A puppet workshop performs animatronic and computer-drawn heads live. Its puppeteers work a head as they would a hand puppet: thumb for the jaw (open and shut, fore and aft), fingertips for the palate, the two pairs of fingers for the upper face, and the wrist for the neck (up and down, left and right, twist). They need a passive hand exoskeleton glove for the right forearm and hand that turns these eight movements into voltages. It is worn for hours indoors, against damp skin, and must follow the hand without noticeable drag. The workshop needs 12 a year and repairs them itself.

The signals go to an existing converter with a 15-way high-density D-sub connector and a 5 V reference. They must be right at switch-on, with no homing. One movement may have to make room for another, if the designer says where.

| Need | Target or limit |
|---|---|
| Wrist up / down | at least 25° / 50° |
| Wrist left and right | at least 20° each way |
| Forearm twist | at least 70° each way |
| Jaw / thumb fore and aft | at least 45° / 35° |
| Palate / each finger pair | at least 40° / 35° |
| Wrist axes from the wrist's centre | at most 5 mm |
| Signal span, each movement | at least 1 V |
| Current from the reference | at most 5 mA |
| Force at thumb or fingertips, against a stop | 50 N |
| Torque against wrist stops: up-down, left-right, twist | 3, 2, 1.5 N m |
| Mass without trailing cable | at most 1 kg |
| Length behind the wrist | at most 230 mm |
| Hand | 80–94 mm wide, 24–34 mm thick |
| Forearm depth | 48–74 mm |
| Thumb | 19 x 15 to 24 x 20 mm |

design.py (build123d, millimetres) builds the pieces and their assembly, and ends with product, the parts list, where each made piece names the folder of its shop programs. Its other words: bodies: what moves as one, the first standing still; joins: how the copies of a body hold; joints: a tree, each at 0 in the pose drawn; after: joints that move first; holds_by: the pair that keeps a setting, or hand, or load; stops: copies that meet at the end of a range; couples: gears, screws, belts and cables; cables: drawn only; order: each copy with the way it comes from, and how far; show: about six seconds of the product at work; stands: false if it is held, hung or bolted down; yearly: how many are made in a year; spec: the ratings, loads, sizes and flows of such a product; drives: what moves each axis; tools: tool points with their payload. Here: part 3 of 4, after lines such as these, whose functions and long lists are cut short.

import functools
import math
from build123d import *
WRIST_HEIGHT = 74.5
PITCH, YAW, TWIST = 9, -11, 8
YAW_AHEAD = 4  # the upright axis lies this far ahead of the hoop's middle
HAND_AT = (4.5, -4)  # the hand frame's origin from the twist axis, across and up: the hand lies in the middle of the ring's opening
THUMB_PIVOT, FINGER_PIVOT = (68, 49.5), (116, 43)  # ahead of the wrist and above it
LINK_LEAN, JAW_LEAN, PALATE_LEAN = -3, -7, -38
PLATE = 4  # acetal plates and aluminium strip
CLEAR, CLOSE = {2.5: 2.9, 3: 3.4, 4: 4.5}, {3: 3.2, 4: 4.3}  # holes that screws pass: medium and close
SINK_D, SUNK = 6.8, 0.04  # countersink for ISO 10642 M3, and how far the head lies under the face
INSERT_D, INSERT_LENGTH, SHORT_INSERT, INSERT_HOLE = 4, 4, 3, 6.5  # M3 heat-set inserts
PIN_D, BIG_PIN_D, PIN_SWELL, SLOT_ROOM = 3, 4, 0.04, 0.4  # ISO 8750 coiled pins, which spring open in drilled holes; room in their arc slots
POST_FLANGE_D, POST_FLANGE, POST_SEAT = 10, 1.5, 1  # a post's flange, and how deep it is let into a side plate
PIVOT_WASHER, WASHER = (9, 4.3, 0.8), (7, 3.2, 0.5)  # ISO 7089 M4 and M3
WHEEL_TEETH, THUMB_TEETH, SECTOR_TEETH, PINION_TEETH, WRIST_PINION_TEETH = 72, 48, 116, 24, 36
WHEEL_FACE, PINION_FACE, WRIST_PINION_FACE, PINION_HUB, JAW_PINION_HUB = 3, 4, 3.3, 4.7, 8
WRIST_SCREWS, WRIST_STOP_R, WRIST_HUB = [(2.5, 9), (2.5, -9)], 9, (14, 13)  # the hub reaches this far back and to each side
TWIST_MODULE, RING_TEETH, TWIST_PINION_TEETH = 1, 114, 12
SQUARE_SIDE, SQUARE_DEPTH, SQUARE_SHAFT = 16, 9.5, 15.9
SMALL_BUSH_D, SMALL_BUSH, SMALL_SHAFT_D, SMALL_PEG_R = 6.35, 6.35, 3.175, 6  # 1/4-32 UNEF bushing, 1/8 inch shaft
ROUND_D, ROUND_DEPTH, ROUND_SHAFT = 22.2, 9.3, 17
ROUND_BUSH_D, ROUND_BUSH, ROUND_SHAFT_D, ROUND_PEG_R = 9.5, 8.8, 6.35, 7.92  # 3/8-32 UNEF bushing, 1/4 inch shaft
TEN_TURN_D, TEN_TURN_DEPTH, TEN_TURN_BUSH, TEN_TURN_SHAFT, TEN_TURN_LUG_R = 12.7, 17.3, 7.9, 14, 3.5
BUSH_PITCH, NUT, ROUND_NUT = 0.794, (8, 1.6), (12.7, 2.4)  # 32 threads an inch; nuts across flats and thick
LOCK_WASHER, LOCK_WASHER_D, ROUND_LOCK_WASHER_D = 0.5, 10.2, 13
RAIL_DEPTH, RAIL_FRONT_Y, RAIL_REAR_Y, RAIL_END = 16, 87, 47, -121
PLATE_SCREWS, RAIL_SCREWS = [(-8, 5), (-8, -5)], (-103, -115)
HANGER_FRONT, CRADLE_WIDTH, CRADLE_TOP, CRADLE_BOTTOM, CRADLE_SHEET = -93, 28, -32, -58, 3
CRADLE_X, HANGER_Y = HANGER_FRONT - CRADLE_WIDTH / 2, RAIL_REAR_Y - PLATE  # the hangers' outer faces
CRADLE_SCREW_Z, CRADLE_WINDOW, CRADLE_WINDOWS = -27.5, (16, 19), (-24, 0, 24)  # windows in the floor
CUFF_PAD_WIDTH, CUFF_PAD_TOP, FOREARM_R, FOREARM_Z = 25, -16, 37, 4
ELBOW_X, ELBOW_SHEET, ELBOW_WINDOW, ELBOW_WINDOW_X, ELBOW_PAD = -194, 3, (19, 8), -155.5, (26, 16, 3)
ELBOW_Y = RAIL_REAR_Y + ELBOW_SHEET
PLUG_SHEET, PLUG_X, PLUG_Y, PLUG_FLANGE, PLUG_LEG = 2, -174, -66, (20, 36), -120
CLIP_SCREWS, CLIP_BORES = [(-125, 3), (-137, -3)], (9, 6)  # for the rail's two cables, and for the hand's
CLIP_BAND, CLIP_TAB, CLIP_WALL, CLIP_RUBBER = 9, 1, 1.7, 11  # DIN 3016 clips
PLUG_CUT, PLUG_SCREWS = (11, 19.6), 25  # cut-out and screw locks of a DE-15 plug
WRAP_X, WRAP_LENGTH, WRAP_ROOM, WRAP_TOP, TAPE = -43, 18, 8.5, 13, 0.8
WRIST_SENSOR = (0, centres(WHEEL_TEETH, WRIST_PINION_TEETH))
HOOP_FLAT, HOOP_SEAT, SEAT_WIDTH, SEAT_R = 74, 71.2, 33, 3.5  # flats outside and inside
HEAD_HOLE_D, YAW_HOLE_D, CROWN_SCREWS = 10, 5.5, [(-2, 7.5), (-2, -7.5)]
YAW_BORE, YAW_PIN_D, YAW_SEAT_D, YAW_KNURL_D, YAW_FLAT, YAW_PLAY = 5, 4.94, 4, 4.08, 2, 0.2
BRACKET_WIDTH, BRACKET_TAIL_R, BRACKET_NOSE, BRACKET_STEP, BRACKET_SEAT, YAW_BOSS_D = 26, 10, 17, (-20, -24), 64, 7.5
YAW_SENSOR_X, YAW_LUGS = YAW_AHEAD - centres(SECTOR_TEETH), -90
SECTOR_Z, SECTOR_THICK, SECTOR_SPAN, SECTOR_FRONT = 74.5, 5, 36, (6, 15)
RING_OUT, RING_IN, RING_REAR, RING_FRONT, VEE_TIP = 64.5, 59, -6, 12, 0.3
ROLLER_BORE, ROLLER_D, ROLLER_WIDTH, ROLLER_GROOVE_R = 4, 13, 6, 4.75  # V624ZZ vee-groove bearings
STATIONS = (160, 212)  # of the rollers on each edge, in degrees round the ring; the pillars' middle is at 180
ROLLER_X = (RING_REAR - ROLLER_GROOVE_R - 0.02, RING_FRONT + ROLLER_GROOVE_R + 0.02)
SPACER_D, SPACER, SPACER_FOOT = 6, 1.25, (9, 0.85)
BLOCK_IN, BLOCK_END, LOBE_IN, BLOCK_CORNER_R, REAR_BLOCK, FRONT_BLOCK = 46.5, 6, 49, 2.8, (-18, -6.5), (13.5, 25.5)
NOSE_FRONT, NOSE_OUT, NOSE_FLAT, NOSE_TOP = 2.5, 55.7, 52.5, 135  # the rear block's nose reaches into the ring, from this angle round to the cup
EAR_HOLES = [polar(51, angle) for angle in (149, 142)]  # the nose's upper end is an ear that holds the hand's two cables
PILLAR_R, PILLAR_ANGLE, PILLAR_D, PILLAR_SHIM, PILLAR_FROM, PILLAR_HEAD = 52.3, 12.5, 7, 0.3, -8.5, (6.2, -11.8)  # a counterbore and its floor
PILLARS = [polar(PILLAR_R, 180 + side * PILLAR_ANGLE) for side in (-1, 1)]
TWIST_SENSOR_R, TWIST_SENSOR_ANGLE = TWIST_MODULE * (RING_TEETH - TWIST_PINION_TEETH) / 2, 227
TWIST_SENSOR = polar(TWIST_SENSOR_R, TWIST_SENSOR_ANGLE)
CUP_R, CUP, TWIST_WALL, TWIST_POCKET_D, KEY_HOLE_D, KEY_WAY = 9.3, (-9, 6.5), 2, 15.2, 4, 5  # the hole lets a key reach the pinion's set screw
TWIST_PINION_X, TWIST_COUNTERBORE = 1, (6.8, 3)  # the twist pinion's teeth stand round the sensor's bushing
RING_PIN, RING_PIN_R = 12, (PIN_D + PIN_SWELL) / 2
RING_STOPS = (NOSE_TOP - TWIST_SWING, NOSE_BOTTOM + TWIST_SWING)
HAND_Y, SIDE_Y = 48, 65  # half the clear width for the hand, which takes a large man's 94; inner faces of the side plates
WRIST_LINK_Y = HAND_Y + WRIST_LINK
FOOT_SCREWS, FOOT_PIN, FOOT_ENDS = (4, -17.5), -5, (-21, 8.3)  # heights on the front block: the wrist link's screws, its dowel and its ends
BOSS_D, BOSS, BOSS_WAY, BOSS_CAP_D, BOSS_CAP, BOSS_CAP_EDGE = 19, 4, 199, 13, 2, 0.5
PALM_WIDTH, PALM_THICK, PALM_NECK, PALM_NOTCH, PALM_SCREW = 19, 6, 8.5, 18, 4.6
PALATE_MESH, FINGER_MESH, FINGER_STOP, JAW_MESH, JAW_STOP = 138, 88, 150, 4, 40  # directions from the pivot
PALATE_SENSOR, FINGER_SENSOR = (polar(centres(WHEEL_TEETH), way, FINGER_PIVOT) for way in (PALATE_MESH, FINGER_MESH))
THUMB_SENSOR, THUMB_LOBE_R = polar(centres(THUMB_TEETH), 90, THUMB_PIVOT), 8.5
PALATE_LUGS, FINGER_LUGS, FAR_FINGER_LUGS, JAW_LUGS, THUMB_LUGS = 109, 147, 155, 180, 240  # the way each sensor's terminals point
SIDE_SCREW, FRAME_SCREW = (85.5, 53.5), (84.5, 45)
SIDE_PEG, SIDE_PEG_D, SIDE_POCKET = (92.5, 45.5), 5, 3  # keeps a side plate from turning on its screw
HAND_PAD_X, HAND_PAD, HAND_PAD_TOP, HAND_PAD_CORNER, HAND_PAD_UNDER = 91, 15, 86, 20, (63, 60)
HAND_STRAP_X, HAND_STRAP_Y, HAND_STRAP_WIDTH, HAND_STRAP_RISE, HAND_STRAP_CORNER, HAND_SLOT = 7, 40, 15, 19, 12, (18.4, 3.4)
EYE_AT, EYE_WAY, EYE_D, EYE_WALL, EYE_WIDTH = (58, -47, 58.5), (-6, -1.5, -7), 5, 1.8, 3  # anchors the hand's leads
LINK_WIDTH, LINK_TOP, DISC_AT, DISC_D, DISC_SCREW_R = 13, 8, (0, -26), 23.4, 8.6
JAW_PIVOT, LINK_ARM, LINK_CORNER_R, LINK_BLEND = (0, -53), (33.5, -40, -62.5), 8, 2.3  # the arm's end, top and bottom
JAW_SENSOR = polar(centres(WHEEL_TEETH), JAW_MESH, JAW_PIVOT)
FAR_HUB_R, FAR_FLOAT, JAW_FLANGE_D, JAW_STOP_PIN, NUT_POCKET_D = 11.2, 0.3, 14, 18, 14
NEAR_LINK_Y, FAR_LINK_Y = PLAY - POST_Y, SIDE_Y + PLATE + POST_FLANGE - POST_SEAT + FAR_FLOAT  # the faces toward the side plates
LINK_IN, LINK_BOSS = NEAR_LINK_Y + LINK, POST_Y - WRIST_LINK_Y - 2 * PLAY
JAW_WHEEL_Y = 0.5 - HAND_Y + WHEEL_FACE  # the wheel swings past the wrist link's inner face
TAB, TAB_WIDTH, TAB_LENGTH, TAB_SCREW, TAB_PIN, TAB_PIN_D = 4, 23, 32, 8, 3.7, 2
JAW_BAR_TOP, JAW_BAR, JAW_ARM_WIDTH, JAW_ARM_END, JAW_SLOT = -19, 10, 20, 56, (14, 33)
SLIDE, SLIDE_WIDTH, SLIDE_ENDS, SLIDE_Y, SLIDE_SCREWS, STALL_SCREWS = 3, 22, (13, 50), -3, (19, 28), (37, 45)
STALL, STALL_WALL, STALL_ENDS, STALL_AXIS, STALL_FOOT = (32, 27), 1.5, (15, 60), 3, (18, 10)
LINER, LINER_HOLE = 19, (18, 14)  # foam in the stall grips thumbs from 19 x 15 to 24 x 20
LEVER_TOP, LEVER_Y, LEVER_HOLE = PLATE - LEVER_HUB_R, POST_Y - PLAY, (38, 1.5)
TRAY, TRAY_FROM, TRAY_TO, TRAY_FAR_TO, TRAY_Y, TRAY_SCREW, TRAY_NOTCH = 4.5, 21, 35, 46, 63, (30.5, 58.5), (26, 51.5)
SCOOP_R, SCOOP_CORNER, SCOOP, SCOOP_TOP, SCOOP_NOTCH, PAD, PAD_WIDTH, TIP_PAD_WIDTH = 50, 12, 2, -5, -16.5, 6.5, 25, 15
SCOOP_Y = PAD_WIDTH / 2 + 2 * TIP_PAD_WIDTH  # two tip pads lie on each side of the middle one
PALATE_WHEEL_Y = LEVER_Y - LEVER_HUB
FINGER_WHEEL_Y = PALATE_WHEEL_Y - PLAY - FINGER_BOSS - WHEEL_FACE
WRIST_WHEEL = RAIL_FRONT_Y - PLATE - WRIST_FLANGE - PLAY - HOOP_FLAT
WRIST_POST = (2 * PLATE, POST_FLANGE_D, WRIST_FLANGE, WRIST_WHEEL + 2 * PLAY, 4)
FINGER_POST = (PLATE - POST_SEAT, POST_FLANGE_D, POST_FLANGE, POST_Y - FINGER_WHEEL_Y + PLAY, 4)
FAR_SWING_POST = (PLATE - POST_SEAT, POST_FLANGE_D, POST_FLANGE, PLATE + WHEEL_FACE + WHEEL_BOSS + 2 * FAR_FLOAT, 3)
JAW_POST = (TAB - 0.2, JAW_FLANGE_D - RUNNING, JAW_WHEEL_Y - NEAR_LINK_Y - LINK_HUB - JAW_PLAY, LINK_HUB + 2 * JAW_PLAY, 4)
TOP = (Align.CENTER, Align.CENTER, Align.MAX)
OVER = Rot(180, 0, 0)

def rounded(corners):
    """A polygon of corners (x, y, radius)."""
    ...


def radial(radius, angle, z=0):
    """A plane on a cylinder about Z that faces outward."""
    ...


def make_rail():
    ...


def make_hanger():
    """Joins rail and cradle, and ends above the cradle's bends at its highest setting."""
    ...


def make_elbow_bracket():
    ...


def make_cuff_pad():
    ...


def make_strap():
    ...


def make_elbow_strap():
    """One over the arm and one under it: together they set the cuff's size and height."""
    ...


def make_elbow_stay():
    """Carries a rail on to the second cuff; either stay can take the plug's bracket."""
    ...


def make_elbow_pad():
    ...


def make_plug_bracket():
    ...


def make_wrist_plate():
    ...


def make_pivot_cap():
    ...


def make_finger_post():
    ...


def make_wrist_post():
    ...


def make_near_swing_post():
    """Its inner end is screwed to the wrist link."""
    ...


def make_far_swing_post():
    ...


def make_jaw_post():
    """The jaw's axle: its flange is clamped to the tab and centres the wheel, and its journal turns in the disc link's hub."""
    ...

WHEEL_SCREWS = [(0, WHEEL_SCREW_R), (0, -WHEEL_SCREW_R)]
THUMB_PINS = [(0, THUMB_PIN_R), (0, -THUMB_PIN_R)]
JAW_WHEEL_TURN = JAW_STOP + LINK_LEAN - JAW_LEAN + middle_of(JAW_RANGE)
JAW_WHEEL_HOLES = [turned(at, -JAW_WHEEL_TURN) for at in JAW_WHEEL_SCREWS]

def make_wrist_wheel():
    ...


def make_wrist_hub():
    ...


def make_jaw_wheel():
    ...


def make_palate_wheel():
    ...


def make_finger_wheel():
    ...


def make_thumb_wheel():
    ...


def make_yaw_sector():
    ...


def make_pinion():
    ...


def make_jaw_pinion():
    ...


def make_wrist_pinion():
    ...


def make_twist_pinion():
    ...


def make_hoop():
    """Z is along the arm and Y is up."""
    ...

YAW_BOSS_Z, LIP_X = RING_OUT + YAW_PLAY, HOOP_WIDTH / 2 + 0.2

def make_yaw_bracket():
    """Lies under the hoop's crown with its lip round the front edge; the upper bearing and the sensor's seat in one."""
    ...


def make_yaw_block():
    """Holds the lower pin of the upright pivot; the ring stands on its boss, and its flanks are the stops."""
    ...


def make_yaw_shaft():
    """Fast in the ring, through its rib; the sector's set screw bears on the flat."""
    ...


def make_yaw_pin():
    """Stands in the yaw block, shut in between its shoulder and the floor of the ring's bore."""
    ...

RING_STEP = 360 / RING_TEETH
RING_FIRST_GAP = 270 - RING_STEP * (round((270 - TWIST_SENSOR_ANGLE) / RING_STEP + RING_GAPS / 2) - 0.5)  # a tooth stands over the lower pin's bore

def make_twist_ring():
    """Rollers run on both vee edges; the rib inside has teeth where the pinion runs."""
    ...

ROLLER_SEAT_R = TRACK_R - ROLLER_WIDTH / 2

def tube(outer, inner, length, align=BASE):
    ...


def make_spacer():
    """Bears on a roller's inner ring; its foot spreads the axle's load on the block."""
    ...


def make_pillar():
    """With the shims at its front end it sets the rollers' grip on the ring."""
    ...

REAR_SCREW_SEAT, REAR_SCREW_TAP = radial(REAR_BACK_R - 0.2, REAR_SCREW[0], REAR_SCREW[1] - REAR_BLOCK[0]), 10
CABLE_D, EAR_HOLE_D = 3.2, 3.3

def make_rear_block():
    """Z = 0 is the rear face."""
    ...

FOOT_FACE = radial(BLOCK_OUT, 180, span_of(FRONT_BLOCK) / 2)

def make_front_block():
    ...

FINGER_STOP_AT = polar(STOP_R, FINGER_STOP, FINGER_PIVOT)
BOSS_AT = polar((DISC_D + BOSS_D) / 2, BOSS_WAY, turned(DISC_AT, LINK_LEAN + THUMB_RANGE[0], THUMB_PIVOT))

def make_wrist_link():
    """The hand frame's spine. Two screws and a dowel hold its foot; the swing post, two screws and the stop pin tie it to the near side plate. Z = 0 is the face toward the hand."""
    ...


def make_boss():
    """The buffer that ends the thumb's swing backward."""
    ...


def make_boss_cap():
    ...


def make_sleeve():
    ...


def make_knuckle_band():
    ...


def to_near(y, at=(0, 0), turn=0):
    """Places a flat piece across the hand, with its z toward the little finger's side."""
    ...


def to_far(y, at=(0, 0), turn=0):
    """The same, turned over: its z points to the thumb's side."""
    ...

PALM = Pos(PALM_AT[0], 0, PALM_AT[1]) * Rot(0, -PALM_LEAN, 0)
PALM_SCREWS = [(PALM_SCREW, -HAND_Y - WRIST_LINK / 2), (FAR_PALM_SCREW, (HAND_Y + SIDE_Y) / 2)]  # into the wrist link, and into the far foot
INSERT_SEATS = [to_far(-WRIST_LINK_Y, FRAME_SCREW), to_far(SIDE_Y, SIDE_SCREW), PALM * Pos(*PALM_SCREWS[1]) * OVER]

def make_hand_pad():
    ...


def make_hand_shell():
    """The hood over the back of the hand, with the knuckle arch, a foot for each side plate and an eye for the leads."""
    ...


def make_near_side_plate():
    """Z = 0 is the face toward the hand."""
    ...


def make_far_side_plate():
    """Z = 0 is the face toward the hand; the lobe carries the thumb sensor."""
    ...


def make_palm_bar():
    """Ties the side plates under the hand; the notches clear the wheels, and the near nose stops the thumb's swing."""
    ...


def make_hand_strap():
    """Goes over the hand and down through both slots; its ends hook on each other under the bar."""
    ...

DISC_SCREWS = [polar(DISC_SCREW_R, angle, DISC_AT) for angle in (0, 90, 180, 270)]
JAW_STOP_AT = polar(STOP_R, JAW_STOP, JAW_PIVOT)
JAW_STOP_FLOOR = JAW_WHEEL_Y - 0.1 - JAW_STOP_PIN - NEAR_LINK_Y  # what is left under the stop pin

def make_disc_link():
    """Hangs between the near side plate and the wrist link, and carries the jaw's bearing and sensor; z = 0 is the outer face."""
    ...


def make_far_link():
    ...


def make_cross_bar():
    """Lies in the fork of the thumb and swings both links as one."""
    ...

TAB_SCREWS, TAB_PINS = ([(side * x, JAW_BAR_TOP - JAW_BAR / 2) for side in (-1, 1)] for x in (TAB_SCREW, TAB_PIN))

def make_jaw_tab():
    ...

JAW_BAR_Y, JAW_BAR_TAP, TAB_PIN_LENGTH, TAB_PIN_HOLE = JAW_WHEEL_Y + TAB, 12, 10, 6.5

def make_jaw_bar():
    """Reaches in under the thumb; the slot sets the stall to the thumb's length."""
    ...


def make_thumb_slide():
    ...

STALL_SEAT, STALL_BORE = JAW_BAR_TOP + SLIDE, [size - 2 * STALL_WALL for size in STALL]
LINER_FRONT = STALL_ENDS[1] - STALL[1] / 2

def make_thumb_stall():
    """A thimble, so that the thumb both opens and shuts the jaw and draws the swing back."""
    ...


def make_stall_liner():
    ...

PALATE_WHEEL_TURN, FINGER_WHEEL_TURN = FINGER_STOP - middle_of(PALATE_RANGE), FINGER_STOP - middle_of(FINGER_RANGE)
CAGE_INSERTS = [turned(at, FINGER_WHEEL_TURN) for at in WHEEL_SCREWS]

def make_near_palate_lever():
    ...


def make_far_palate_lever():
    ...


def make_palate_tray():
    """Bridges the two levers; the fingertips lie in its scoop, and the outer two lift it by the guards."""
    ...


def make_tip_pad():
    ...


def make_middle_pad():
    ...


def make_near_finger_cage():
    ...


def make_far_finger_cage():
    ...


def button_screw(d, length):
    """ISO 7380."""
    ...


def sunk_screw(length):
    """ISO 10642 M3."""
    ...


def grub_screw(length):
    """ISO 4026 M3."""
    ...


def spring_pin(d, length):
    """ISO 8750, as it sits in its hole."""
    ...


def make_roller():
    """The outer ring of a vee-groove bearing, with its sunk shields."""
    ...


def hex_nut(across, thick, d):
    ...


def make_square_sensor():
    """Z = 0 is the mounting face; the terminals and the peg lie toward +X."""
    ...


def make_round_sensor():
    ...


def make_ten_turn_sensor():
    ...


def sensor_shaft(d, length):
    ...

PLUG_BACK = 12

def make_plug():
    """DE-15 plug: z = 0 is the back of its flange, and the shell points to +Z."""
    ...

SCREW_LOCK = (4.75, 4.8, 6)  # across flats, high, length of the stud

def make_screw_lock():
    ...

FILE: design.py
def make_splice_wrap():
    """Tape round the rail and the joints between the wrist sensors' leads and their cables."""
    outer, inner, low = -RAIL_FRONT_Y - WRAP_ROOM, PLATE + TAPE - RAIL_FRONT_Y, -RAIL_DEPTH / 2 - TAPE
    with BuildPart() as wrap:
        with BuildSketch():
            add(rounded([(outer, low, 6), (inner, low, TAPE), (inner, WRAP_TOP, 3), (outer, WRAP_TOP, 7)]))
            add(rounded([(outer + TAPE, low + TAPE, 6 - TAPE), (inner - TAPE, low + TAPE, 0), (inner - TAPE, WRAP_TOP - TAPE, 3 - TAPE), (outer + TAPE, WRAP_TOP - TAPE, 7 - TAPE)]), mode=Mode.SUBTRACT)
        extrude(amount=WRAP_LENGTH)
    return wrap.part


@functools.cache
def cable_tie(bundle_d, width):
    with BuildPart() as tie:
        Cylinder(bundle_d / 2 + 0.3 * width, width)
        with Locations((bundle_d / 2, 0)):
            Box(1.2 * width, 1.4 * width, 1.4 * width, align=(Align.MIN, Align.CENTER, Align.CENTER))
        Hole(bundle_d / 2)
    return tie.part


def clip_loop(bore):
    """The middle of a clip's loop, from its screw: aside, and above its foot."""
    r = bore / 2 + CLIP_WALL
    return (r + CLIP_BAND / 2, r)


def cable_clip(bore):
    """A rubber-lined P-clip, drawn shut by its screw on two cables that together are wider than its bore. They run along X."""
    aside, r = clip_loop(bore)
    with BuildPart() as clip:
        with BuildSketch():
            Circle(CLIP_BAND / 2)
            Rectangle(CLIP_BAND, aside, align=(Align.CENTER, Align.MIN))
            Circle(CLOSE[4] / 2, mode=Mode.SUBTRACT)
        extrude(amount=CLIP_TAB)
        with BuildSketch(Plane.YZ):
            with Locations((aside, r + 0.1)):
                Circle(r)
                Circle(bore / 2, mode=Mode.SUBTRACT)
        extrude(amount=CLIP_RUBBER / 2, both=True)
    return clip.part


SENSOR_TIE_R = ROUND_D / 2 + 5
SENSOR_TIE_WAY = 80  # the leads' loop stands nearly over the sensor, behind the disc link's way at full up and left-right


def make_sensor_tie():
    """A double-loop tie: one loop round the up-down sensor, the other round the leads from the hoop."""
    with BuildPart() as tie:
        add(cable_tie(ROUND_D, 2.5))
        with Locations((SENSOR_TIE_R, 0)):
            Cylinder(2.3, 2.5)
            Hole(1.3)
    return tie.part


# ================================================================ where the links stand
FORE = Pos(0, 0, WRIST_HEIGHT)
HOOP = FORE * Rot(0, -PITCH, 0)
RING = HOOP * Pos(YAW_AHEAD, 0, 0) * Rot(0, 0, YAW)
CARRIAGE = RING * Rot(TWIST, 0, 0)
HAND = CARRIAGE * Pos(0, *HAND_AT)
SWING = HAND * Pos(THUMB_PIVOT[0], 0, THUMB_PIVOT[1]) * Rot(0, -LINK_LEAN, 0)
JAW = SWING * Pos(JAW_PIVOT[0], 0, JAW_PIVOT[1]) * Rot(0, LINK_LEAN - JAW_LEAN, 0)
FINGERS = HAND * Pos(FINGER_PIVOT[0], 0, FINGER_PIVOT[1])
PALATE = FINGERS * Rot(0, -PALATE_LEAN, 0)
PALM_UNDER = HAND * PALM * Pos(0, 0, -PALM_THICK)


def along(x, at=(0, 0), turn=0):
    """Places a piece with its z along the arm; at is across and up."""
    return Pos(x, *at) * Plane.YZ.location * Rot(0, 0, turn)


def meshed(mesh, wheel_turn, teeth, pinion_teeth=PINION_TEETH):
    """The turn at which a pinion's teeth fall between the wheel's."""
    return mesh + ((mesh - wheel_turn) * teeth / 360 % 1 - 0.5) * 360 / pinion_teeth


def outside(side, y, at=(0, 0)):
    """A screw head on the outside of the near (-1) or far (1) side."""
    return (to_near if side < 0 else to_far)(side * y, at)


def set_screw(place, shaft_d, length=PINION_FACE + PINION_HUB):
    return place * radial(shaft_d / 2 + 3, 0, length - PINION_HUB / 2).location


def post_end(place, post):
    """The face at the end of a post's journal."""
    return place * Pos(0, 0, post[2] + post[3])


SIDE_OUT, WRIST_OUT = SIDE_Y + PLATE, RAIL_FRONT_Y + PLATE
REACH = (PINION_FACE - WHEEL_FACE) / 2  # a pinion's teeth stand out this far on each side of its wheel
# Mounting faces of the six square sensors: left/right, palate, near fingers, far fingers, thumb, jaw.
SQUARE_SEATS = [HOOP * Pos(YAW_SENSOR_X, 0, BRACKET_SEAT) * Rot(0, 0, YAW_LUGS), HAND * to_far(-SIDE_OUT, PALATE_SENSOR, PALATE_LUGS), HAND * to_far(-SIDE_OUT, FINGER_SENSOR, FINGER_LUGS),
                HAND * to_near(SIDE_OUT, FINGER_SENSOR, FAR_FINGER_LUGS), HAND * to_far(SIDE_Y, THUMB_SENSOR, THUMB_LUGS), SWING * to_far(NEAR_LINK_Y, JAW_SENSOR, JAW_LUGS)]
ROUND_SEAT = FORE * to_far(-WRIST_OUT, WRIST_SENSOR, -90)
TEN_TURN_SEAT = CARRIAGE * along(CUP[1], TWIST_SENSOR) * OVER
FINGER_PINION_Y, FINGER_PINION_TURN = FINGER_WHEEL_Y - 0.6, meshed(FINGER_MESH, FINGER_WHEEL_TURN, WHEEL_TEETH)
PINIONS = [HOOP * Pos(YAW_SENSOR_X, 0, SECTOR_Z + SECTOR_THICK) * Rot(0, 0, meshed(180, YAW, SECTOR_TEETH)) * OVER,
           HAND * to_far(-PALATE_WHEEL_Y - REACH, PALATE_SENSOR, meshed(PALATE_MESH, PALATE_WHEEL_TURN, WHEEL_TEETH) - 45),
           HAND * to_near(-FINGER_PINION_Y, FINGER_SENSOR, FINGER_PINION_TURN), HAND * to_far(FINGER_PINION_Y, FINGER_SENSOR, FINGER_PINION_TURN),
           HAND * to_far(FAR_LINK_Y + WHEEL_FACE + 0.1, THUMB_SENSOR, meshed(90, LINK_LEAN, THUMB_TEETH))]
JAW_PINION = SWING * to_near(JAW_WHEEL_Y + 0.8, JAW_SENSOR, meshed(JAW_MESH, JAW_WHEEL_TURN + JAW_LEAN - LINK_LEAN, WHEEL_TEETH))
WRIST_PINION = FORE * to_far(-HOOP_FLAT - WRIST_WHEEL - 0.15, WRIST_SENSOR, meshed(90, PITCH, WHEEL_TEETH, WRIST_PINION_TEETH))
TWIST_PITCH = 360 / TWIST_PINION_TEETH
TWIST_TURN = (TWIST_SENSOR_ANGLE + (RING_FIRST_GAP - TWIST_SENSOR_ANGLE - TWIST) / RING_STEP * TWIST_PITCH) % TWIST_PITCH  # a tooth in each gap, and the set screw at the key's hole
TWIST_PINION = CARRIAGE * along(TWIST_PINION_X, TWIST_SENSOR, TWIST_TURN) * OVER
SET_SCREWS = [*[set_screw(place, SMALL_SHAFT_D) for place in PINIONS], set_screw(JAW_PINION, SMALL_SHAFT_D, PINION_FACE + JAW_PINION_HUB), set_screw(TWIST_PINION, SMALL_SHAFT_D),
              set_screw(WRIST_PINION, ROUND_SHAFT_D, WRIST_PINION_FACE + PINION_HUB)]
SECTOR = RING * Pos(0, 0, SECTOR_Z)
ROLLERS = [CARRIAGE * along(x) * radial(ROLLER_SEAT_R, angle).location for x in ROLLER_X for angle in STATIONS]
LINK_FOOT, BLOCK_SCREW = CARRIAGE * along(FRONT_BLOCK[0]) * FOOT_FACE.location, CARRIAGE * along(REAR_BLOCK[0]) * REAR_SCREW_SEAT.location
WRIST_WHEELS = [HOOP * outside(side, HOOP_FLAT + WRIST_WHEEL) * OVER for side in (-1, 1)]
PALATE_WHEEL = FINGERS * to_far(-PALATE_WHEEL_Y, turn=PALATE_WHEEL_TURN)
FINGER_WHEELS = [FINGERS * to_near(-FINGER_WHEEL_Y, turn=FINGER_WHEEL_TURN), FINGERS * to_far(FINGER_WHEEL_Y, turn=FINGER_WHEEL_TURN)]
JAW_WHEEL = JAW * to_near(JAW_WHEEL_Y, turn=JAW_WHEEL_TURN)
THUMB_WHEEL = SWING * to_far(FAR_LINK_Y + PLATE)
WRIST_POSTS = [FORE * outside(side, RAIL_FRONT_Y - PLATE) * OVER for side in (-1, 1)]
FINGER_POSTS = [FINGERS * outside(side, SIDE_Y + POST_SEAT) * OVER for side in (-1, 1)]
SWING_POSTS, JAW_AXLE = [SWING * to_far(y - POST_SEAT) for y in (-SIDE_Y, SIDE_OUT)], JAW * to_near(JAW_WHEEL_Y)

# Under the pivot screws: the inner ends of the wrist posts and finger posts, the finger posts' outer ends, and the jaw post's inner and outer end.
PIVOT_WASHERS = [*[post_end(place, WRIST_POST) for place in WRIST_POSTS], *[post_end(place, FINGER_POST) for place in FINGER_POSTS], *[FINGERS * outside(side, SIDE_OUT) for side in (-1, 1)],
                 JAW * to_far(JAW_BAR_Y), post_end(JAW_AXLE, JAW_POST)]
FAR_SWING_END = post_end(SWING_POSTS[1], FAR_SWING_POST)
BOSS_SEAT = HAND * to_near(-WRIST_LINK_Y, BOSS_AT)
PLUG = FORE * along(PLUG_X, (PLUG_Y, 0)) * OVER
CLIPS = [FORE * to_near(-ELBOW_Y - PLUG_SHEET, at, turn) for at, turn in zip(CLIP_SCREWS, (180, 0))]
CUFF_WASHERS = [*[FORE * outside(side, ELBOW_Y, (x, 0)) for side in (-1, 1) for x in RAIL_SCREWS], *[FORE * outside(side, HANGER_Y + CRADLE_SHEET, (x, CRADLE_SCREW_Z)) for side in (-1, 1) for x in RAIL_SCREWS]]
PLUG_LOCKS = [PLUG * Pos(0, side * PLUG_SCREWS / 2) for side in (-1, 1)]
TRAY_SEATS = [PALATE * Pos(TRAY_SCREW[0], side * TRAY_SCREW[1], LEVER_TOP) for side in (-1, 1)]
SMALL_NUT_SEATS = [place * Pos(0, 0, PLATE) for place in SQUARE_SEATS] + [TEN_TURN_SEAT * Pos(0, 0, TWIST_WALL)]
SENSOR_TIE = FORE * to_near(-WRIST_OUT - 2, WRIST_SENSOR, SENSOR_TIE_WAY)


# ================================================================ the loom
def stretch(body, frame, *points):
    """Points of a cable's way that move with one body."""
    return [(body, (frame * Pos(*point)).position) for point in points]


def heading(route, k):
    steps = [(route[n + 1][1] - route[n][1]).normalized() for n in (k - 1, k) if 0 <= n < len(route) - 1]
    return sum(steps, Vector()).normalized()


def tie_at(route, k, turn=0):
    """A tie round a bundle; its head is turned from the little finger's side."""
    ahead = heading(route, k)
    return Plane(route[k][1], x_dir=ahead.cross(ahead.cross(Vector(0, 1, 0))), z_dir=ahead).location * Rot(0, 0, turn)


LEAD_D, MAIN_CABLE_D, SPLICE = 0.9, 6, (4.8, 3.8, 16)  # a splice's sleeve: outside, inside, length
# The hand's six sensors are spliced to two cables in sleeves that lie on the foam.
SPLICES = [HAND * Plane(mouth, z_dir=(-12.5, -1.5, -10)).location for mouth in ((45, -49, 45), (42.5, -46.5, 49.5))]
THROUGH_EYE = [Vector(EYE_AT) + Vector(EYE_WAY).normalized() * out for out in (-4.3, 0, 4.3)]
ALONG_SLEEVE = stretch("hand", HAND, (76, -38.5, 77), (68, -37, 73), (63, -41.5, 66), *THROUGH_EYE, (49.5, -46, 52.5))
OVER_ARCH = stretch("hand", HAND, (102, -70, 79.5), (101, -63, 84), (95.5, -55.5, 86), (88, -49, 82))
OVER_SHELL = stretch("hand", HAND, (85.5, -54, 77), (80, -47.5, 69.5), (73, -45.5, 64.5), (66.5, -44.5, 63.5))
FROM_PALATE = stretch("hand", HAND, (93, -71, 80), (91, -60, 83), (85, -48, 80))
ACROSS_BACK = stretch("hand", HAND, (84, 22, 84.5), (83, 0, 83), (83, -20, 83), (82, -33, 81))
DOWN_HOOP = stretch("hoop", HOOP, (-34, -21, 59), (-37, -21, 65), (-33, -19, 71), (-25, -20, 73), (-16, -26, 71), (-8, -35.5, 68), (-7.5, -49, 59), (-5, -58.5, 49.5))
# From the hoop's last tie to the sensor tie the leads stand in a free bow over the pivot, out of the hand frame's way, 57 long where the up-down stops need 51.
HOOP_BOW = stretch("fork", FORE, (-16, -65, 46), (-18, -71, 50), (-14, -74, 56), (-4, -74, 56), (0, -76, 53), (2, -81, 45)) + stretch("fork", SENSOR_TIE, *[(SENSOR_TIE_R, 0, out) for out in (-4, 0, 4)])
OVER_SENSOR = stretch("fork", FORE, (2, -103, 40), (-2, -106.5, 32), (-9, -104, 24), (-16, -96, 16.5))
ROUND_BOSS = stretch("swing", HAND, (66, -69.5, -4), (58, -67.5, -3)) + stretch("hand", HAND, (45.5, -66.7, 2), (36, -62, 5.5), (30.5, -58.5, 13), (33.5, -58.5, 23), (39.5, -56.5, 30.5), (44, -53.5, 37), (50, -55.5, 42.5), (55, -55.5, 50), (51, -50, 51))
# The twist sensor's leads turn back along its body, and go up between the blocks, tied to both pillars.
PILLAR_TIE_X, PILLAR_LEADS = 7, 2.2  # the leads' bundle
BY_PILLARS = [(PILLAR_TIE_X + out, y + (PILLAR_D + PILLAR_LEADS) / 2, z) for y, z in PILLARS[::-1] for out in (-2, 2)]
THROUGH_RING = (stretch("hand", CARRIAGE, (26.3, -30.5, -32), (22.5, -28.5, -29.5), (15, -32, -27.5), (8, -39, -24), (3.8, -44.5, -17), *BY_PILLARS[:2], (10.5, -45.5, -5), (4.5, -45, 3), *BY_PILLARS[2:], (11.5, -42, 16), (10.5, -36.5, 21), (11, -34, 27)) +
                stretch("hand", HAND, (14, -39, 39), (19, -40, 45.5), (27, -40.5, 48.5), (36, -39, 51), (42, -36.5, 55.5), (47.5, -37, 57.5), (50, -41.5, 55.5)))
# From each hand sensor's terminals to a splice: the body that carries it, its leads' colours, their cable, and each lead's way.
LEADS = [("hand", ("red", "white", "red"), 0, [*2 * [FROM_PALATE + ALONG_SLEEVE], FROM_PALATE[:2] + OVER_SHELL + ALONG_SLEEVE[3:]]),
         ("hand", ("red", "black", "blue"), 0, 3 * [OVER_ARCH + ALONG_SLEEVE]),
         ("hand", ("yellow", "green", "blue"), 1, 3 * [stretch("hand", HAND, (98, 72, 77), (96, 63, 84), (93, 50, 90), (87, 35, 88)) + ACROSS_BACK + ALONG_SLEEVE]),
         ("hand", ("red", "yellow", "black"), 1, 3 * [stretch("hand", HAND, (54, 55.5, 52), (50, 52.5, 55.5), (53.5, 47, 61), (59, 42, 66), (68, 38, 73), (79, 33, 80)) + ACROSS_BACK + ALONG_SLEEVE]),
         ("swing", ("red", "blue", "white"), 0, 3 * [ROUND_BOSS])]
# The hand's two cables pass inside the ring to the ear on the rear block, where a tie on each side grips them.
EAR_TIE = 1.8  # from the block to a tie's middle
EAR_ENDS = (NOSE_FRONT + EAR_TIE, REAR_BLOCK[1] - EAR_TIE)
TO_EAR = [stretch("hand", CARRIAGE, *way_in, *[(x, *at) for x in EAR_ENDS]) for at, way_in in zip(EAR_HOLES, ([(22, -45, 27), (12, -43.8, 26.4)], [(22, -42, 33), (12, -40.3, 31.5)]))]
# From the ear to its clip each stands in a free arch beside the forearm, clear of all gears: 225 and 240 long, where the wrist's three stops together need 205.
ARCHES = [stretch("fork", FORE, (-26, -42, 12.5), (-31.5, -44, 1), (-29, -55.5, -8.5), (-31, -66.5, -3.5), (-36, -69, 10), (-43, -71, 26), (-48, -77, 42), (-54, -81, 53), (-65, -85, 59), (-78, -86, 54), (-94, -80, 34), (-107, -67, 17), (-120, -58.5, 9)),
          stretch("fork", FORE, (-27, -38, 19), (-36, -40, 6), (-38.5, -50, -4), (-41, -63, 0), (-42, -73, 12), (-50, -84, 23), (-61, -102, 35), (-72, -114, 41), (-84, -118, 40), (-97, -112, 32), (-102, -92, 18), (-108, -71, 9), (-120, -59.5, 5))]
# In its clip each cable lies beside its mate: the clip, and how far from the middle of its loop. From there to the plug nothing moves.
IN_CLIPS = [stretch("fork", CLIPS[n] * Pos(0, *clip_loop(CLIP_BORES[n])), *[(along_clip * (CLIP_RUBBER / 2 + 0.5), aside, 0.1) for along_clip in ends])
            for n, aside, ends in ((1, 1.5, (1, -1)), (1, -1.5, (1, -1)), (0, -2.95, (-1, 1)), (0, 1.55, (-1, 1)))]
INTO_PLUG = [clip + stretch("fork", FORE, *[(x, PLUG_Y + y, z) for x in (PLUG_X + PLUG_BACK + 2, PLUG_X + PLUG_BACK)]) for clip, (y, z) in zip(IN_CLIPS, ((0, 7), (0, 3.7), (0, 0.4), (0, -4.3)))]
ALONG_RAIL = [stretch("fork", FORE, (-34, -90.5, 7.5), (-44, -90, 9.5), (-56, -83.5, 14.5), (-66, -69, 15), (-78, -58, 14), (-95, -56, 10), (-107, -57.5, 1.5)),
              stretch("fork", FORE, (-32.5, -91, 0), (-43.5, -90.5, 3.5), (-57, -83.5, 9), (-66.5, -69.5, 10.5), (-78.5, -58.5, 8), (-94.5, -57, 4), (-107, -58, -4))]
LEAD_TIES = [(DOWN_HOOP, 5), (DOWN_HOOP, 7), (ROUND_BOSS, 2, 90), (ROUND_BOSS, 6), (THROUGH_RING, len(THROUGH_RING) - 6), (THROUGH_RING, len(THROUGH_RING) - 5)]
SLEEVE_TIES = [(ALONG_SLEEVE, 3), (ALONG_SLEEVE, 5)]
EAR_TIES = [CARRIAGE * along(x, at, turn) for at, turn in zip(EAR_HOLES, (320, 330)) for x in EAR_ENDS]
PILLAR_TIES = [CARRIAGE * along(PILLAR_TIE_X, (y + PILLAR_LEADS / 2, z), turn) for (y, z), turn in zip(PILLARS, (100, 260))]
CABLE_TIE = tie_at(stretch("fork", FORE, (-44, -89.5, 7), (-56.5, -83.5, 11), (-66, -69.5, 11.5)), 1)


if __name__ == "__main__":
    rail, hanger, roller, spacer, pillar, screw_lock = make_rail(), make_hanger(), make_roller(), make_spacer(), make_pillar(), make_screw_lock()
    finger_post, wrist_post, finger_wheel, small_pinion, tip_pad = make_finger_post(), make_wrist_post(), make_finger_wheel(), make_pinion(), make_tip_pad()
    square, square_shaft, nut, grub = make_square_sensor(), sensor_shaft(SMALL_SHAFT_D, SQUARE_SHAFT), hex_nut(*NUT, SMALL_BUSH_D), grub_screw(3)
    pivot_washer, washer, insert, splice_sleeve = tube(*PIVOT_WASHER), tube(*WASHER), tube(INSERT_D, 3, INSERT_LENGTH, TOP), tube(*SPLICE)
    elbow_stay, elbow_pad, elbow_strap, short_insert = make_elbow_stay(), make_elbow_pad(), make_elbow_strap(), tube(INSERT_D, 3, SHORT_INSERT, TOP)
    inner_ring, lock_washer, pillar_shim = tube(SPACER_D + 0.2, ROLLER_BORE, ROLLER_WIDTH), tube(LOCK_WASHER_D, SMALL_BUSH_D + 0.15, LOCK_WASHER), tube(6, 3.05, PILLAR_SHIM)
    assembly = Compound(children=[
        *[FORE * turn * rail for turn in (Location(), OVER)],  # Rail
        *[FORE * to_near(y) * hanger for y in (PLATE - HANGER_Y, HANGER_Y)],  # Hanger
        FORE * make_elbow_bracket(),  # Elbow bracket-1
        FORE * along(CRADLE_X - CUFF_PAD_WIDTH / 2) * make_cuff_pad(),  # Cuff pad-1
        FORE * along(CRADLE_X) * make_strap(),  # Forearm strap-1
        *[FORE * to_near(y) * elbow_stay for y in (-RAIL_REAR_Y, ELBOW_Y)],  # Elbow stay
        *[FORE * outside(side, RAIL_REAR_Y, (ELBOW_X, 0)) * OVER * elbow_pad for side in (-1, 1)],  # Elbow pad
        *[FORE * along(ELBOW_X, turn=turn) * elbow_strap for turn in (0, 180)],  # Elbow strap
        FORE * make_plug_bracket(),  # Plug bracket-1
        PLUG * make_plug(),  # Plug-1
        *[place * Pos(0, 0, 1) * screw_lock for place in PLUG_LOCKS],  # Screw lock
        *[place * Pos(0, 0, -PLUG_SHEET) * OVER * hex_nut(5.5, 2.4, 3) for place in PLUG_LOCKS],  # Plug nut
        CLIPS[0] * cable_clip(CLIP_BORES[0]),  # Rail cable clip-1
        CLIPS[1] * cable_clip(CLIP_BORES[1]),  # Hand cable clip-1
        FORE * along(WRAP_X) * make_splice_wrap(),  # Splice wrap-1
        FORE * to_near(-RAIL_FRONT_Y) * make_wrist_plate(),  # Wrist plate-1
        FORE * to_far(RAIL_FRONT_Y) * make_pivot_cap(),  # Pivot cap-1
        *[place * wrist_post for place in WRIST_POSTS],  # Wrist post
        ROUND_SEAT * make_round_sensor(),  # Round potentiometer-1
        ROUND_SEAT * sensor_shaft(ROUND_SHAFT_D, ROUND_SHAFT),  # Round potentiometer shaft-1
        ROUND_SEAT * Pos(0, 0, PLATE) * tube(ROUND_LOCK_WASHER_D, ROUND_BUSH_D + 0.2, LOCK_WASHER),  # Large lock washer-1
        ROUND_SEAT * Pos(0, 0, PLATE + LOCK_WASHER) * hex_nut(*ROUND_NUT, ROUND_BUSH_D),  # Large panel nut-1
        WRIST_PINION * make_wrist_pinion(),  # Wrist pinion-1
        HOOP * along(0) * make_hoop(),  # Hoop-1
        WRIST_WHEELS[0] * make_wrist_wheel(),  # Wrist wheel-1
        WRIST_WHEELS[1] * make_wrist_hub(),  # Wrist hub-1
        HOOP * make_yaw_bracket(),  # Yaw bracket-1
        HOOP * make_yaw_block(),  # Yaw block-1
        RING * along(0) * make_twist_ring(),  # Twist ring-1
        RING * Pos(0, 0, RING_OUT) * Rot(0, 0, 90) * make_yaw_shaft(),  # Yaw shaft-1
        HOOP * Pos(YAW_AHEAD, 0, -YAW_BOSS_Z) * make_yaw_pin(),  # Yaw pin-1
        SECTOR * make_yaw_sector(),  # Yaw sector-1
        CARRIAGE * along(REAR_BLOCK[0]) * make_rear_block(),  # Rear block-1
        CARRIAGE * along(FRONT_BLOCK[0]) * make_front_block(),  # Front block-1
        *[CARRIAGE * along(PILLAR_FROM, at) * pillar for at in PILLARS],  # Pillar
        *[CARRIAGE * along(FRONT_BLOCK[0] - PILLAR_SHIM, at) * pillar_shim for at in PILLARS],  # Pillar shim
        *[place * inner_ring for place in ROLLERS],  # Roller inner ring
        *[place * roller for place in ROLLERS],  # Roller outer ring
        *[place * Pos(0, 0, -SPACER) * spacer for place in ROLLERS],  # Spacer
        TEN_TURN_SEAT * make_ten_turn_sensor(),  # Ten-turn potentiometer-1
        TEN_TURN_SEAT * sensor_shaft(SMALL_SHAFT_D, TEN_TURN_SHAFT),  # Ten-turn potentiometer shaft-1
        TWIST_PINION * make_twist_pinion(),  # Twist pinion-1
        HAND * to_near(-HAND_Y) * make_wrist_link(),  # Wrist link-1
        BOSS_SEAT * make_boss(),  # Boss-1
        BOSS_SEAT * Pos(0, 0, BOSS) * make_boss_cap(),  # Boss cap-1
        HAND * make_hand_shell(),  # Hand shell-1
        HAND * along(HAND_PAD_X) * make_hand_pad(),  # Hand pad-1
        HAND * make_sleeve(),  # Sleeve-1
        HAND * make_knuckle_band(),  # Knuckle band-1
        HAND * to_near(-SIDE_Y) * make_near_side_plate(),  # Near side plate-1
        HAND * to_near(SIDE_Y) * make_far_side_plate(),  # Far side plate-1
        PALM_UNDER * make_palm_bar(),  # Palm bar-1
        HAND * PALM * along(HAND_STRAP_X) * make_hand_strap(),  # Hand strap-1
        *[place * square for place in SQUARE_SEATS],  # Square potentiometer
        *[place * square_shaft for place in SQUARE_SEATS],  # Square potentiometer shaft
        *[place * lock_washer for place in SMALL_NUT_SEATS],  # Lock washer
        *[place * Pos(0, 0, LOCK_WASHER) * nut for place in SMALL_NUT_SEATS],  # Panel nut
        *[place * small_pinion for place in PINIONS],  # Pinion
        JAW_PINION * make_jaw_pinion(),  # Jaw pinion-1
        *[place * finger_post for place in FINGER_POSTS],  # Finger post
        SWING_POSTS[0] * make_near_swing_post(),  # Near swing post-1
        SWING_POSTS[1] * make_far_swing_post(),  # Far swing post-1
        JAW_AXLE * make_jaw_post(),  # Jaw post-1
        SWING * to_near(NEAR_LINK_Y) * make_disc_link(),  # Disc link-1
        SWING * to_near(FAR_LINK_Y + PLATE) * make_far_link(),  # Far link-1
        SWING * to_near((LINK_IN + FAR_LINK_Y) / 2, DISC_AT) * make_cross_bar(),  # Cross bar-1
        THUMB_WHEEL * make_thumb_wheel(),  # Thumb wheel-1
        JAW_WHEEL * make_jaw_wheel(),  # Jaw wheel-1
        JAW * to_near(JAW_BAR_Y) * make_jaw_tab(),  # Jaw tab-1
        JAW * Pos(0, 0, JAW_BAR_TOP - JAW_BAR) * make_jaw_bar(),  # Jaw bar-1
        JAW * Pos(0, 0, JAW_BAR_TOP) * make_thumb_slide(),  # Thumb slide-1
        JAW * make_thumb_stall(),  # Thumb stall-1
        JAW * along(LINER_FRONT - LINER, (0, STALL_AXIS)) * make_stall_liner(),  # Stall liner-1
        PALATE * to_near(-LEVER_Y) * make_near_palate_lever(),  # Near palate lever-1
        PALATE * to_near(LEVER_Y) * make_far_palate_lever(),  # Far palate lever-1
        PALATE_WHEEL * make_palate_wheel(),  # Palate wheel-1
        PALATE * make_palate_tray(),  # Palate tray-1
        *[PALATE * to_near(y - k * TIP_PAD_WIDTH) * tip_pad for y in (-PAD_WIDTH / 2, SCOOP_Y) for k in (0, 1)],  # Tip pad
        PALATE * to_near(PAD_WIDTH / 2) * make_middle_pad(),  # Middle pad-1
        *[place * finger_wheel for place in FINGER_WHEELS],  # Finger wheel
        FINGERS * make_near_finger_cage(),  # Near finger cage-1
        FINGERS * make_far_finger_cage(),  # Far finger cage-1
        *[FORE * outside(side, RAIL_FRONT_Y, (-WRIST_STOP_R, 0)) * OVER * spring_pin(BIG_PIN_D, 10) for side in (-1, 1)],  # Wrist stop pin
        SWING * to_far(NEAR_LINK_Y + JAW_STOP_FLOOR, JAW_STOP_AT) * spring_pin(BIG_PIN_D, JAW_STOP_PIN),  # Jaw stop pin-1
        *[RING * along(0) * radial(RING_OUT - RING_PIN, angle).location * spring_pin(PIN_D, RING_PIN) for angle in RING_STOPS],  # Ring stop pin
        *[HAND * outside(side, SIDE_Y + SIDE_POCKET, FINGER_STOP_AT) * OVER * spring_pin(PIN_D, 18) for side in (-1, 1)],  # Finger stop pin
        *[place * Pos(*at, -WHEEL_FACE) * spring_pin(PIN_D, 2 * WHEEL_FACE) for place, pins in ((PALATE_WHEEL, WHEEL_SCREWS), (THUMB_WHEEL, THUMB_PINS)) for at in pins],  # Wheel pin
        LINK_FOOT * Pos(0, FOOT_PIN) * OVER * spring_pin(BIG_PIN_D, 14),  # Link dowel-1
        *[JAW * to_far(JAW_WHEEL_Y, at) * spring_pin(TAB_PIN_D, TAB_PIN_LENGTH) for at in TAB_PINS],  # Tab dowel
        *[HAND * seat * insert for seat in INSERT_SEATS],  # Insert
        *[JAW * Pos(x, 0, STALL_SEAT) * OVER * insert for x in STALL_SCREWS],  # Insert
        *[FINGERS * outside(side, FINGER_WHEEL_Y, at) * insert for side in (-1, 1) for at in CAGE_INSERTS],  # Insert
        *[place * insert for place in TRAY_SEATS],  # Insert
        *[HOOP * Pos(*at, HOOP_SEAT) * short_insert for at in CROWN_SCREWS],  # Short insert
        *[place * grub for place in SET_SCREWS],  # Set screw, thread lock
        SECTOR * radial(YAW_FLAT + 6, 90, SECTOR_THICK / 2).location * grub_screw(6),  # Sector screw, thread lock-1
        *[place * pivot_washer for place in PIVOT_WASHERS],  # Pivot washer
        *[place * Pos(0, 0, PIVOT_WASHER[2]) * button_screw(4, 8) for place in PIVOT_WASHERS],  # Pivot screw, thread lock
        *[FORE * outside(side, WRIST_OUT) * button_screw(4, 8) for side in (-1, 1)],  # Pivot screw, thread lock
        *[place * button_screw(3, 6) for place in (SWING * to_near(-SIDE_OUT), SWING * to_near(SIDE_Y), FAR_SWING_END * Pos(0, 0, WASHER[2]))],  # Swing screw, thread lock
        *[place * pivot_washer for place in CUFF_WASHERS],  # Cuff washer
        *[place * Pos(0, 0, PIVOT_WASHER[2]) * button_screw(4, 12) for place in CUFF_WASHERS[:4]],  # Rail screw, thread lock
        *[place * Pos(0, 0, PIVOT_WASHER[2]) * button_screw(4, 8) for place in CUFF_WASHERS[4:]],  # Cuff screw
        *[place * Pos(0, 0, CLIP_TAB) * button_screw(4, 6) for place in CLIPS],  # Clip screw, thread lock
        *[FORE * outside(side, WRIST_OUT, at) * button_screw(3, 8) for side in (-1, 1) for at in PLATE_SCREWS],  # Link screw, thread lock
        *[place * Pos(0, 0, TRAY + WASHER[2]) * button_screw(3, 8) for place in TRAY_SEATS],  # Link screw, thread lock
        BLOCK_SCREW * button_screw(3, 8),  # Link screw, thread lock-7
        *[LINK_FOOT * Pos(0, z) * button_screw(3, 14) for z in FOOT_SCREWS],  # Foot screw, thread lock
        *[PALM_UNDER * Pos(*at) * OVER * button_screw(3, 10) for at in PALM_SCREWS],  # Bar screw, thread lock
        *[JAW * to_near(JAW_WHEEL_Y, at) * button_screw(3, 14) for at in TAB_SCREWS],  # Tab screw, thread lock
        *[place * Pos(0, 0, ROLLER_WIDTH) * button_screw(4, 14) for place in ROLLERS],  # Axle screw, thread lock
        BOSS_SEAT * Pos(0, 0, BOSS + BOSS_CAP - SUNK) * sunk_screw(10),  # Frame screw, thread lock-1
        *[HAND * to_far(-HAND_Y - SUNK, at) * sunk_screw(10) for at in (THUMB_PIVOT, FRAME_SCREW)],  # Frame screw, thread lock
        *[JAW * Pos(x, 0, JAW_BAR_TOP - JAW_BAR - WASHER[2]) * OVER * button_screw(3, 14) for x in SLIDE_SCREWS],  # Slide screw
        *[JAW * Pos(x, 0, JAW_BAR_TOP - JAW_BAR) * OVER * washer for x in SLIDE_SCREWS],  # Washer
        *[place * Pos(0, 0, TRAY) * washer for place in TRAY_SEATS],  # Washer
        FAR_SWING_END * washer,  # Washer-5
        *[SWING * to_near(NEAR_LINK_Y, at) * button_screw(2.5, 10) for at in DISC_SCREWS],  # Disc screw, thread lock
        *[SWING * to_far(FAR_LINK_Y + PLATE, at) * button_screw(2.5, 8) for at in DISC_SCREWS],  # Far disc screw, thread lock
        *[place * OVER * Pos(*at, -SUNK) * sunk_screw(12) for place in WRIST_WHEELS for at in WRIST_SCREWS],  # Hub screw, thread lock
        *[JAW_WHEEL * Pos(*at, WHEEL_FACE - SUNK) * sunk_screw(6) for at in JAW_WHEEL_HOLES],  # Wheel screw, thread lock
        *[place * Pos(*at, WHEEL_FACE - SUNK) * sunk_screw(6) for place in FINGER_WHEELS for at in WHEEL_SCREWS],  # Wheel screw, thread lock

        *[HOOP * turn * Pos(*at, HOOP_FLAT - SUNK) * sunk_screw(6) for turn in (Location(), OVER) for at in CROWN_SCREWS],  # Wheel screw, thread lock
        HAND * outside(1, SIDE_OUT - SUNK, SIDE_SCREW) * sunk_screw(8),  # Side screw, thread lock-1
        *[JAW * Pos(x, 0, JAW_BAR_TOP + SUNK) * OVER * sunk_screw(8) for x in STALL_SCREWS],  # Side screw, thread lock
        *[CARRIAGE * along(PILLAR_HEAD[1], at) * OVER * button_screw(3, 10) for at in PILLARS],  # Rear screw, thread lock
        HAND * outside(-1, SIDE_OUT - SUNK, SIDE_SCREW) * sunk_screw(20),  # Through screw, thread lock-1
        *[CARRIAGE * along(FRONT_BLOCK[1], at) * button_screw(3, 20) for at in PILLARS],  # Pillar screw, thread lock
        *[place * splice_sleeve for place in SPLICES],  # Splice sleeve
        *[tie_at(*where) * cable_tie(2.6, 1.4) for where in LEAD_TIES],  # Lead tie
        *[tie_at(*where) * cable_tie(4.4, 2.5) for where in SLEEVE_TIES],  # Sleeve tie
        *[place * cable_tie(CABLE_D, 2.5) for place in EAR_TIES],  # Ear tie
        *[place * cable_tie(PILLAR_D + PILLAR_LEADS, 2.5) for place in PILLAR_TIES],  # Pillar tie
        SENSOR_TIE * make_sensor_tie(),  # Sensor tie-1
        CABLE_TIE * cable_tie(11, 2.5),  # Cable tie-1
    ])


# ================================================================ the product
def spot(frame, *point):
    return [round(v, 3) for v in (frame * Pos(*point)).position]


def way(frame, *direction):
    return [round(v, 5) for v in (frame * Pos(*direction)).position - frame.position]


def named(piece, *numbers):
    return [f"{piece}-{n}" for n in numbers]


def screws(kind, *numbers):
    return named(f"{kind} screw, thread lock", *numbers)


def put(copies, frame=None, direction=None, travel=25):
    step = {"put": copies if isinstance(copies, list) else [copies]}
    return step | {"from": way(frame, *direction), "travel": travel} if frame else step


NEAR, FAR, UP, DOWN, AHEAD, BEHIND = (0, -1, 0), (0, 1, 0), (0, 0, 1), (0, 0, -1), (1, 0, 0), (-1, 0, 0)


def square_sensor(n):
    return [f"Square potentiometer-{n}", f"Square potentiometer shaft-{n}"]


def fit_nut(n):
    return [put(f"{piece}-{n}", SMALL_NUT_SEATS[n - 1], UP, 16) for piece in ("Lock washer", "Panel nut")]


def fit_sensor(n):
    return [put(square_sensor(n), SQUARE_SEATS[n - 1], DOWN), *fit_nut(n)]


def fit_pinion(n, copy=None):
    return [put(copy or f"Pinion-{n}", SQUARE_SEATS[n - 1], UP, 14), put(screws("Set", n), SET_SCREWS[n - 1], UP, 5)]


def fit_roller(n):
    place = ROLLERS[n - 1]
    return [put(f"Spacer-{n}", place, UP, 5), put([f"Roller inner ring-{n}", f"Roller outer ring-{n}"], place, UP, 8), put(screws("Axle", n), place, UP, 20)]


def fit_pivot_screw(n):
    return [put(f"Pivot washer-{n}", PIVOT_WASHERS[n - 1], UP, 8), put(screws("Pivot", n), PIVOT_WASHERS[n - 1], UP, 16)]


def fit_stay(n, out, inward):
    pair = (2 * n - 1, 2 * n)
    return [put(f"Hanger-{n}", FORE, inward, 10), put(f"Elbow stay-{n}", FORE, out, 10), put(named("Cuff washer", *pair), FORE, out, 5), put(screws("Rail", *pair), FORE, out, 16), put(f"Elbow pad-{n}", FORE, inward, 8)]


def fit_cage(side, n, name):
    out, inward = (NEAR, FAR) if side < 0 else (FAR, NEAR)
    return [{"group": name, "steps": [put(f"{name.capitalize()}-1"), put(named("Insert", 4 + 2 * n, 5 + 2 * n), HAND, out, 6), put(f"Finger wheel-{n}", HAND, out, 8),
                                      put(screws("Wheel", 1 + 2 * n, 2 + 2 * n), HAND, out, 10)]},
            put(f"@{name}", HAND, inward, 18), *fit_pivot_screw(n + 2)]


def made(material, finish, *names):
    return {name: {"folder": name.lower().replace(" ", "_"), "material": material, "finish": finish} for name in names}


def bought(what, finish=None, **more):
    return {"bought": what, **({"finish": finish} if finish else {}), **more}


def thread(male, d, length, pitch=BUSH_PITCH):
    return [{"male": male, "d": d, "pitch": pitch, "from": [0, 0, 0], "to": [0, 0, length]}]


def coiled_pin(d, length):
    return bought(f"coiled spring pin ISO 8750 {d} x {length}, stainless", "stainless steel", material="stainless spring steel 301", grams=round(0.004 * d * d * length, 2))


ACETAL, SHEET, BAR = "acetal (POM)", "aluminium 5052-H32", "aluminium 6061-T6"
WHITE, IVORY, BLACK, BLUE = "#eef0f2 plastic", "#e4dfd2 plastic", "#141416 plastic", "#1c3796 plastic"
SQUARE = "potentiometer 10 kOhm 0.5 W, conductive plastic, 5/8 inch square, 300 degrees, 1/8 inch shaft"
ROUND = "potentiometer 10 kOhm 1 W, conductive plastic, 7/8 inch round, 340 degrees, 1/4 inch shaft ordered 17 long"
TEN_TURN = "potentiometer 10 kOhm 1 W, ten turns, 1/2 inch round, 1/8 inch shaft ordered 14 long"
ROLLER = "vee-groove ball bearing V624ZZ 4 x 13 x 6"

PIECES = {
    **made(SHEET, "aluminium", "Rail", "Hanger", "Elbow bracket", "Elbow stay", "Plug bracket", "Jaw tab", "Thumb slide"),
    **made(SHEET, "#17171a anodised aluminium", "Wrist link"),
    **made(BAR, "aluminium", "Hoop", "Yaw block", "Front block", "Pillar"),
    **made(BAR, "#17171a anodised aluminium", "Cross bar", "Pinion", "Jaw pinion", "Wrist pinion", "Twist pinion"),
    **made("stainless steel 303", "stainless steel", "Wrist post", "Finger post", "Jaw post", "Near swing post", "Far swing post", "Yaw shaft", "Yaw pin", "Spacer"),
    **made("copper", "copper", "Boss cap"),
    **made(ACETAL, WHITE, "Wrist plate", "Pivot cap", "Rear block", "Boss", "Near side plate", "Far side plate", "Palm bar", "Disc link", "Far link", "Near palate lever", "Far palate lever"),
    **made(ACETAL, IVORY, "Twist ring", "Yaw bracket"),
    **made(ACETAL, BLACK, "Wrist wheel", "Wrist hub", "Yaw sector", "Thumb wheel", "Jaw wheel", "Palate wheel", "Finger wheel", "Jaw bar"),
    **made("PA12", WHITE, "Hand shell"),
    **made("PA12", IVORY, "Palate tray", "Near finger cage", "Far finger cage"),
    **made("PA12", BLACK, "Thumb stall"),
    **made("foam", "#a87614 foam", "Sleeve"),
    **made("foam", "#e6d9c8 foam", "Tip pad", "Middle pad"),
    **made("foam", "#26221f foam", "Cuff pad", "Elbow pad", "Hand pad", "Stall liner"),
    **made("leather", "#b4b9c6 leather", "Knuckle band"),
    "Forearm strap": bought("hook-and-loop strap 20 x 250", "#1b1b1d fabric", material="fabric", grams=4),
    "Elbow strap": bought("hook-and-loop strap 20 x 250", "#1b1b1d fabric", material="fabric", grams=4),
    "Hand strap": bought("hook-and-loop strap 15 x 280, two-sided", "#1b1b1d fabric", material="fabric", grams=3),
    **{f"{kind} cable clip": bought(f"rubber-lined P-clip DIN 3016, {bore} x {CLIP_BAND}, M4", "zinc steel", material="steel", grams=grams) for kind, bore, grams in zip(("Rail", "Hand"), CLIP_BORES, (3, 2.4))},
    "Splice wrap": bought("PVC insulating tape 19 mm, wound over the soldered splices", "#1d63c8 plastic", material="PVC", grams=4),
    "Lead tie": bought("knot of lacing cord", WHITE, material="PA6", grams=0.02),
    **{name: bought("cable tie 2.5 x 100, trimmed", WHITE, material="PA6", grams=0.1) for name in ("Sleeve tie", "Ear tie", "Pillar tie")},
    "Sensor tie": bought("double-loop cable tie 2.5 x 150, trimmed", WHITE, material="PA6", grams=0.2),
    "Splice sleeve": bought("adhesive-lined heat-shrink sleeve 6/2, 16 long, over the soldered splices", "#2a2c33 plastic", material="PVC", grams=0.3),
    "Cable tie": bought("cable tie 2.5 x 100", WHITE, material="PA6", grams=0.15),
    "Plug": bought("D-sub DE-15 plug connector, 3 A, a heat-shrink boot over its solder cups", "zinc steel", material="steel", grams=8),
    "Screw lock": bought("D-sub screw lock, 4-40 UNC socket, M3 x 6 stud", "nickel", material="brass", grams=0.8, threads=thread(True, 3, -SCREW_LOCK[2], 0.5)),
    "Square potentiometer": bought(SQUARE, BLUE, material="PBT-GF30", grams=7, threads=thread(True, SMALL_BUSH_D, SMALL_BUSH)),
    "Square potentiometer shaft": bought(SQUARE, BLUE, material="PBT-GF30", grams=0.5),
    "Round potentiometer": bought(ROUND, "#1f4aa8 plastic", material="PBT-GF30", grams=12.5, threads=thread(True, ROUND_BUSH_D, ROUND_BUSH)),
    "Round potentiometer shaft": bought(ROUND, "stainless steel", material="stainless steel", grams=5),
    "Ten-turn potentiometer": bought(TEN_TURN, BLUE, material="PBT-GF30", grams=7, threads=thread(True, SMALL_BUSH_D, TEN_TURN_BUSH)),
    "Ten-turn potentiometer shaft": bought(TEN_TURN, "stainless steel", material="stainless steel", grams=1.4),
    "Panel nut": bought("panel nut 1/4-32 UNEF, nickel-plated", "nickel", material="brass", grams=0.4, threads=thread(False, SMALL_BUSH_D, NUT[1])),
    "Large panel nut": bought("panel nut 3/8-32 UNEF, nickel-plated", "nickel", material="brass", grams=1.4, threads=thread(False, ROUND_BUSH_D, ROUND_NUT[1])),
    "Lock washer": bought("internal-tooth lock washer 1/4 inch, for potentiometers", "nickel", material="spring steel", grams=0.15),
    "Large lock washer": bought("internal-tooth lock washer 3/8 inch, for potentiometers", "nickel", material="spring steel", grams=0.2),
    "Pillar shim": bought("shim washers DIN 988 3 x 6, packed at fitting until the rollers just grip, 0.3 nominal", "stainless steel", material="stainless steel", grams=0.05),
    "Roller inner ring": bought(ROLLER, "steel", material="bearing steel 100Cr6", grams=0.8), "Roller outer ring": bought(ROLLER, "steel", material="bearing steel 100Cr6", grams=3.4),
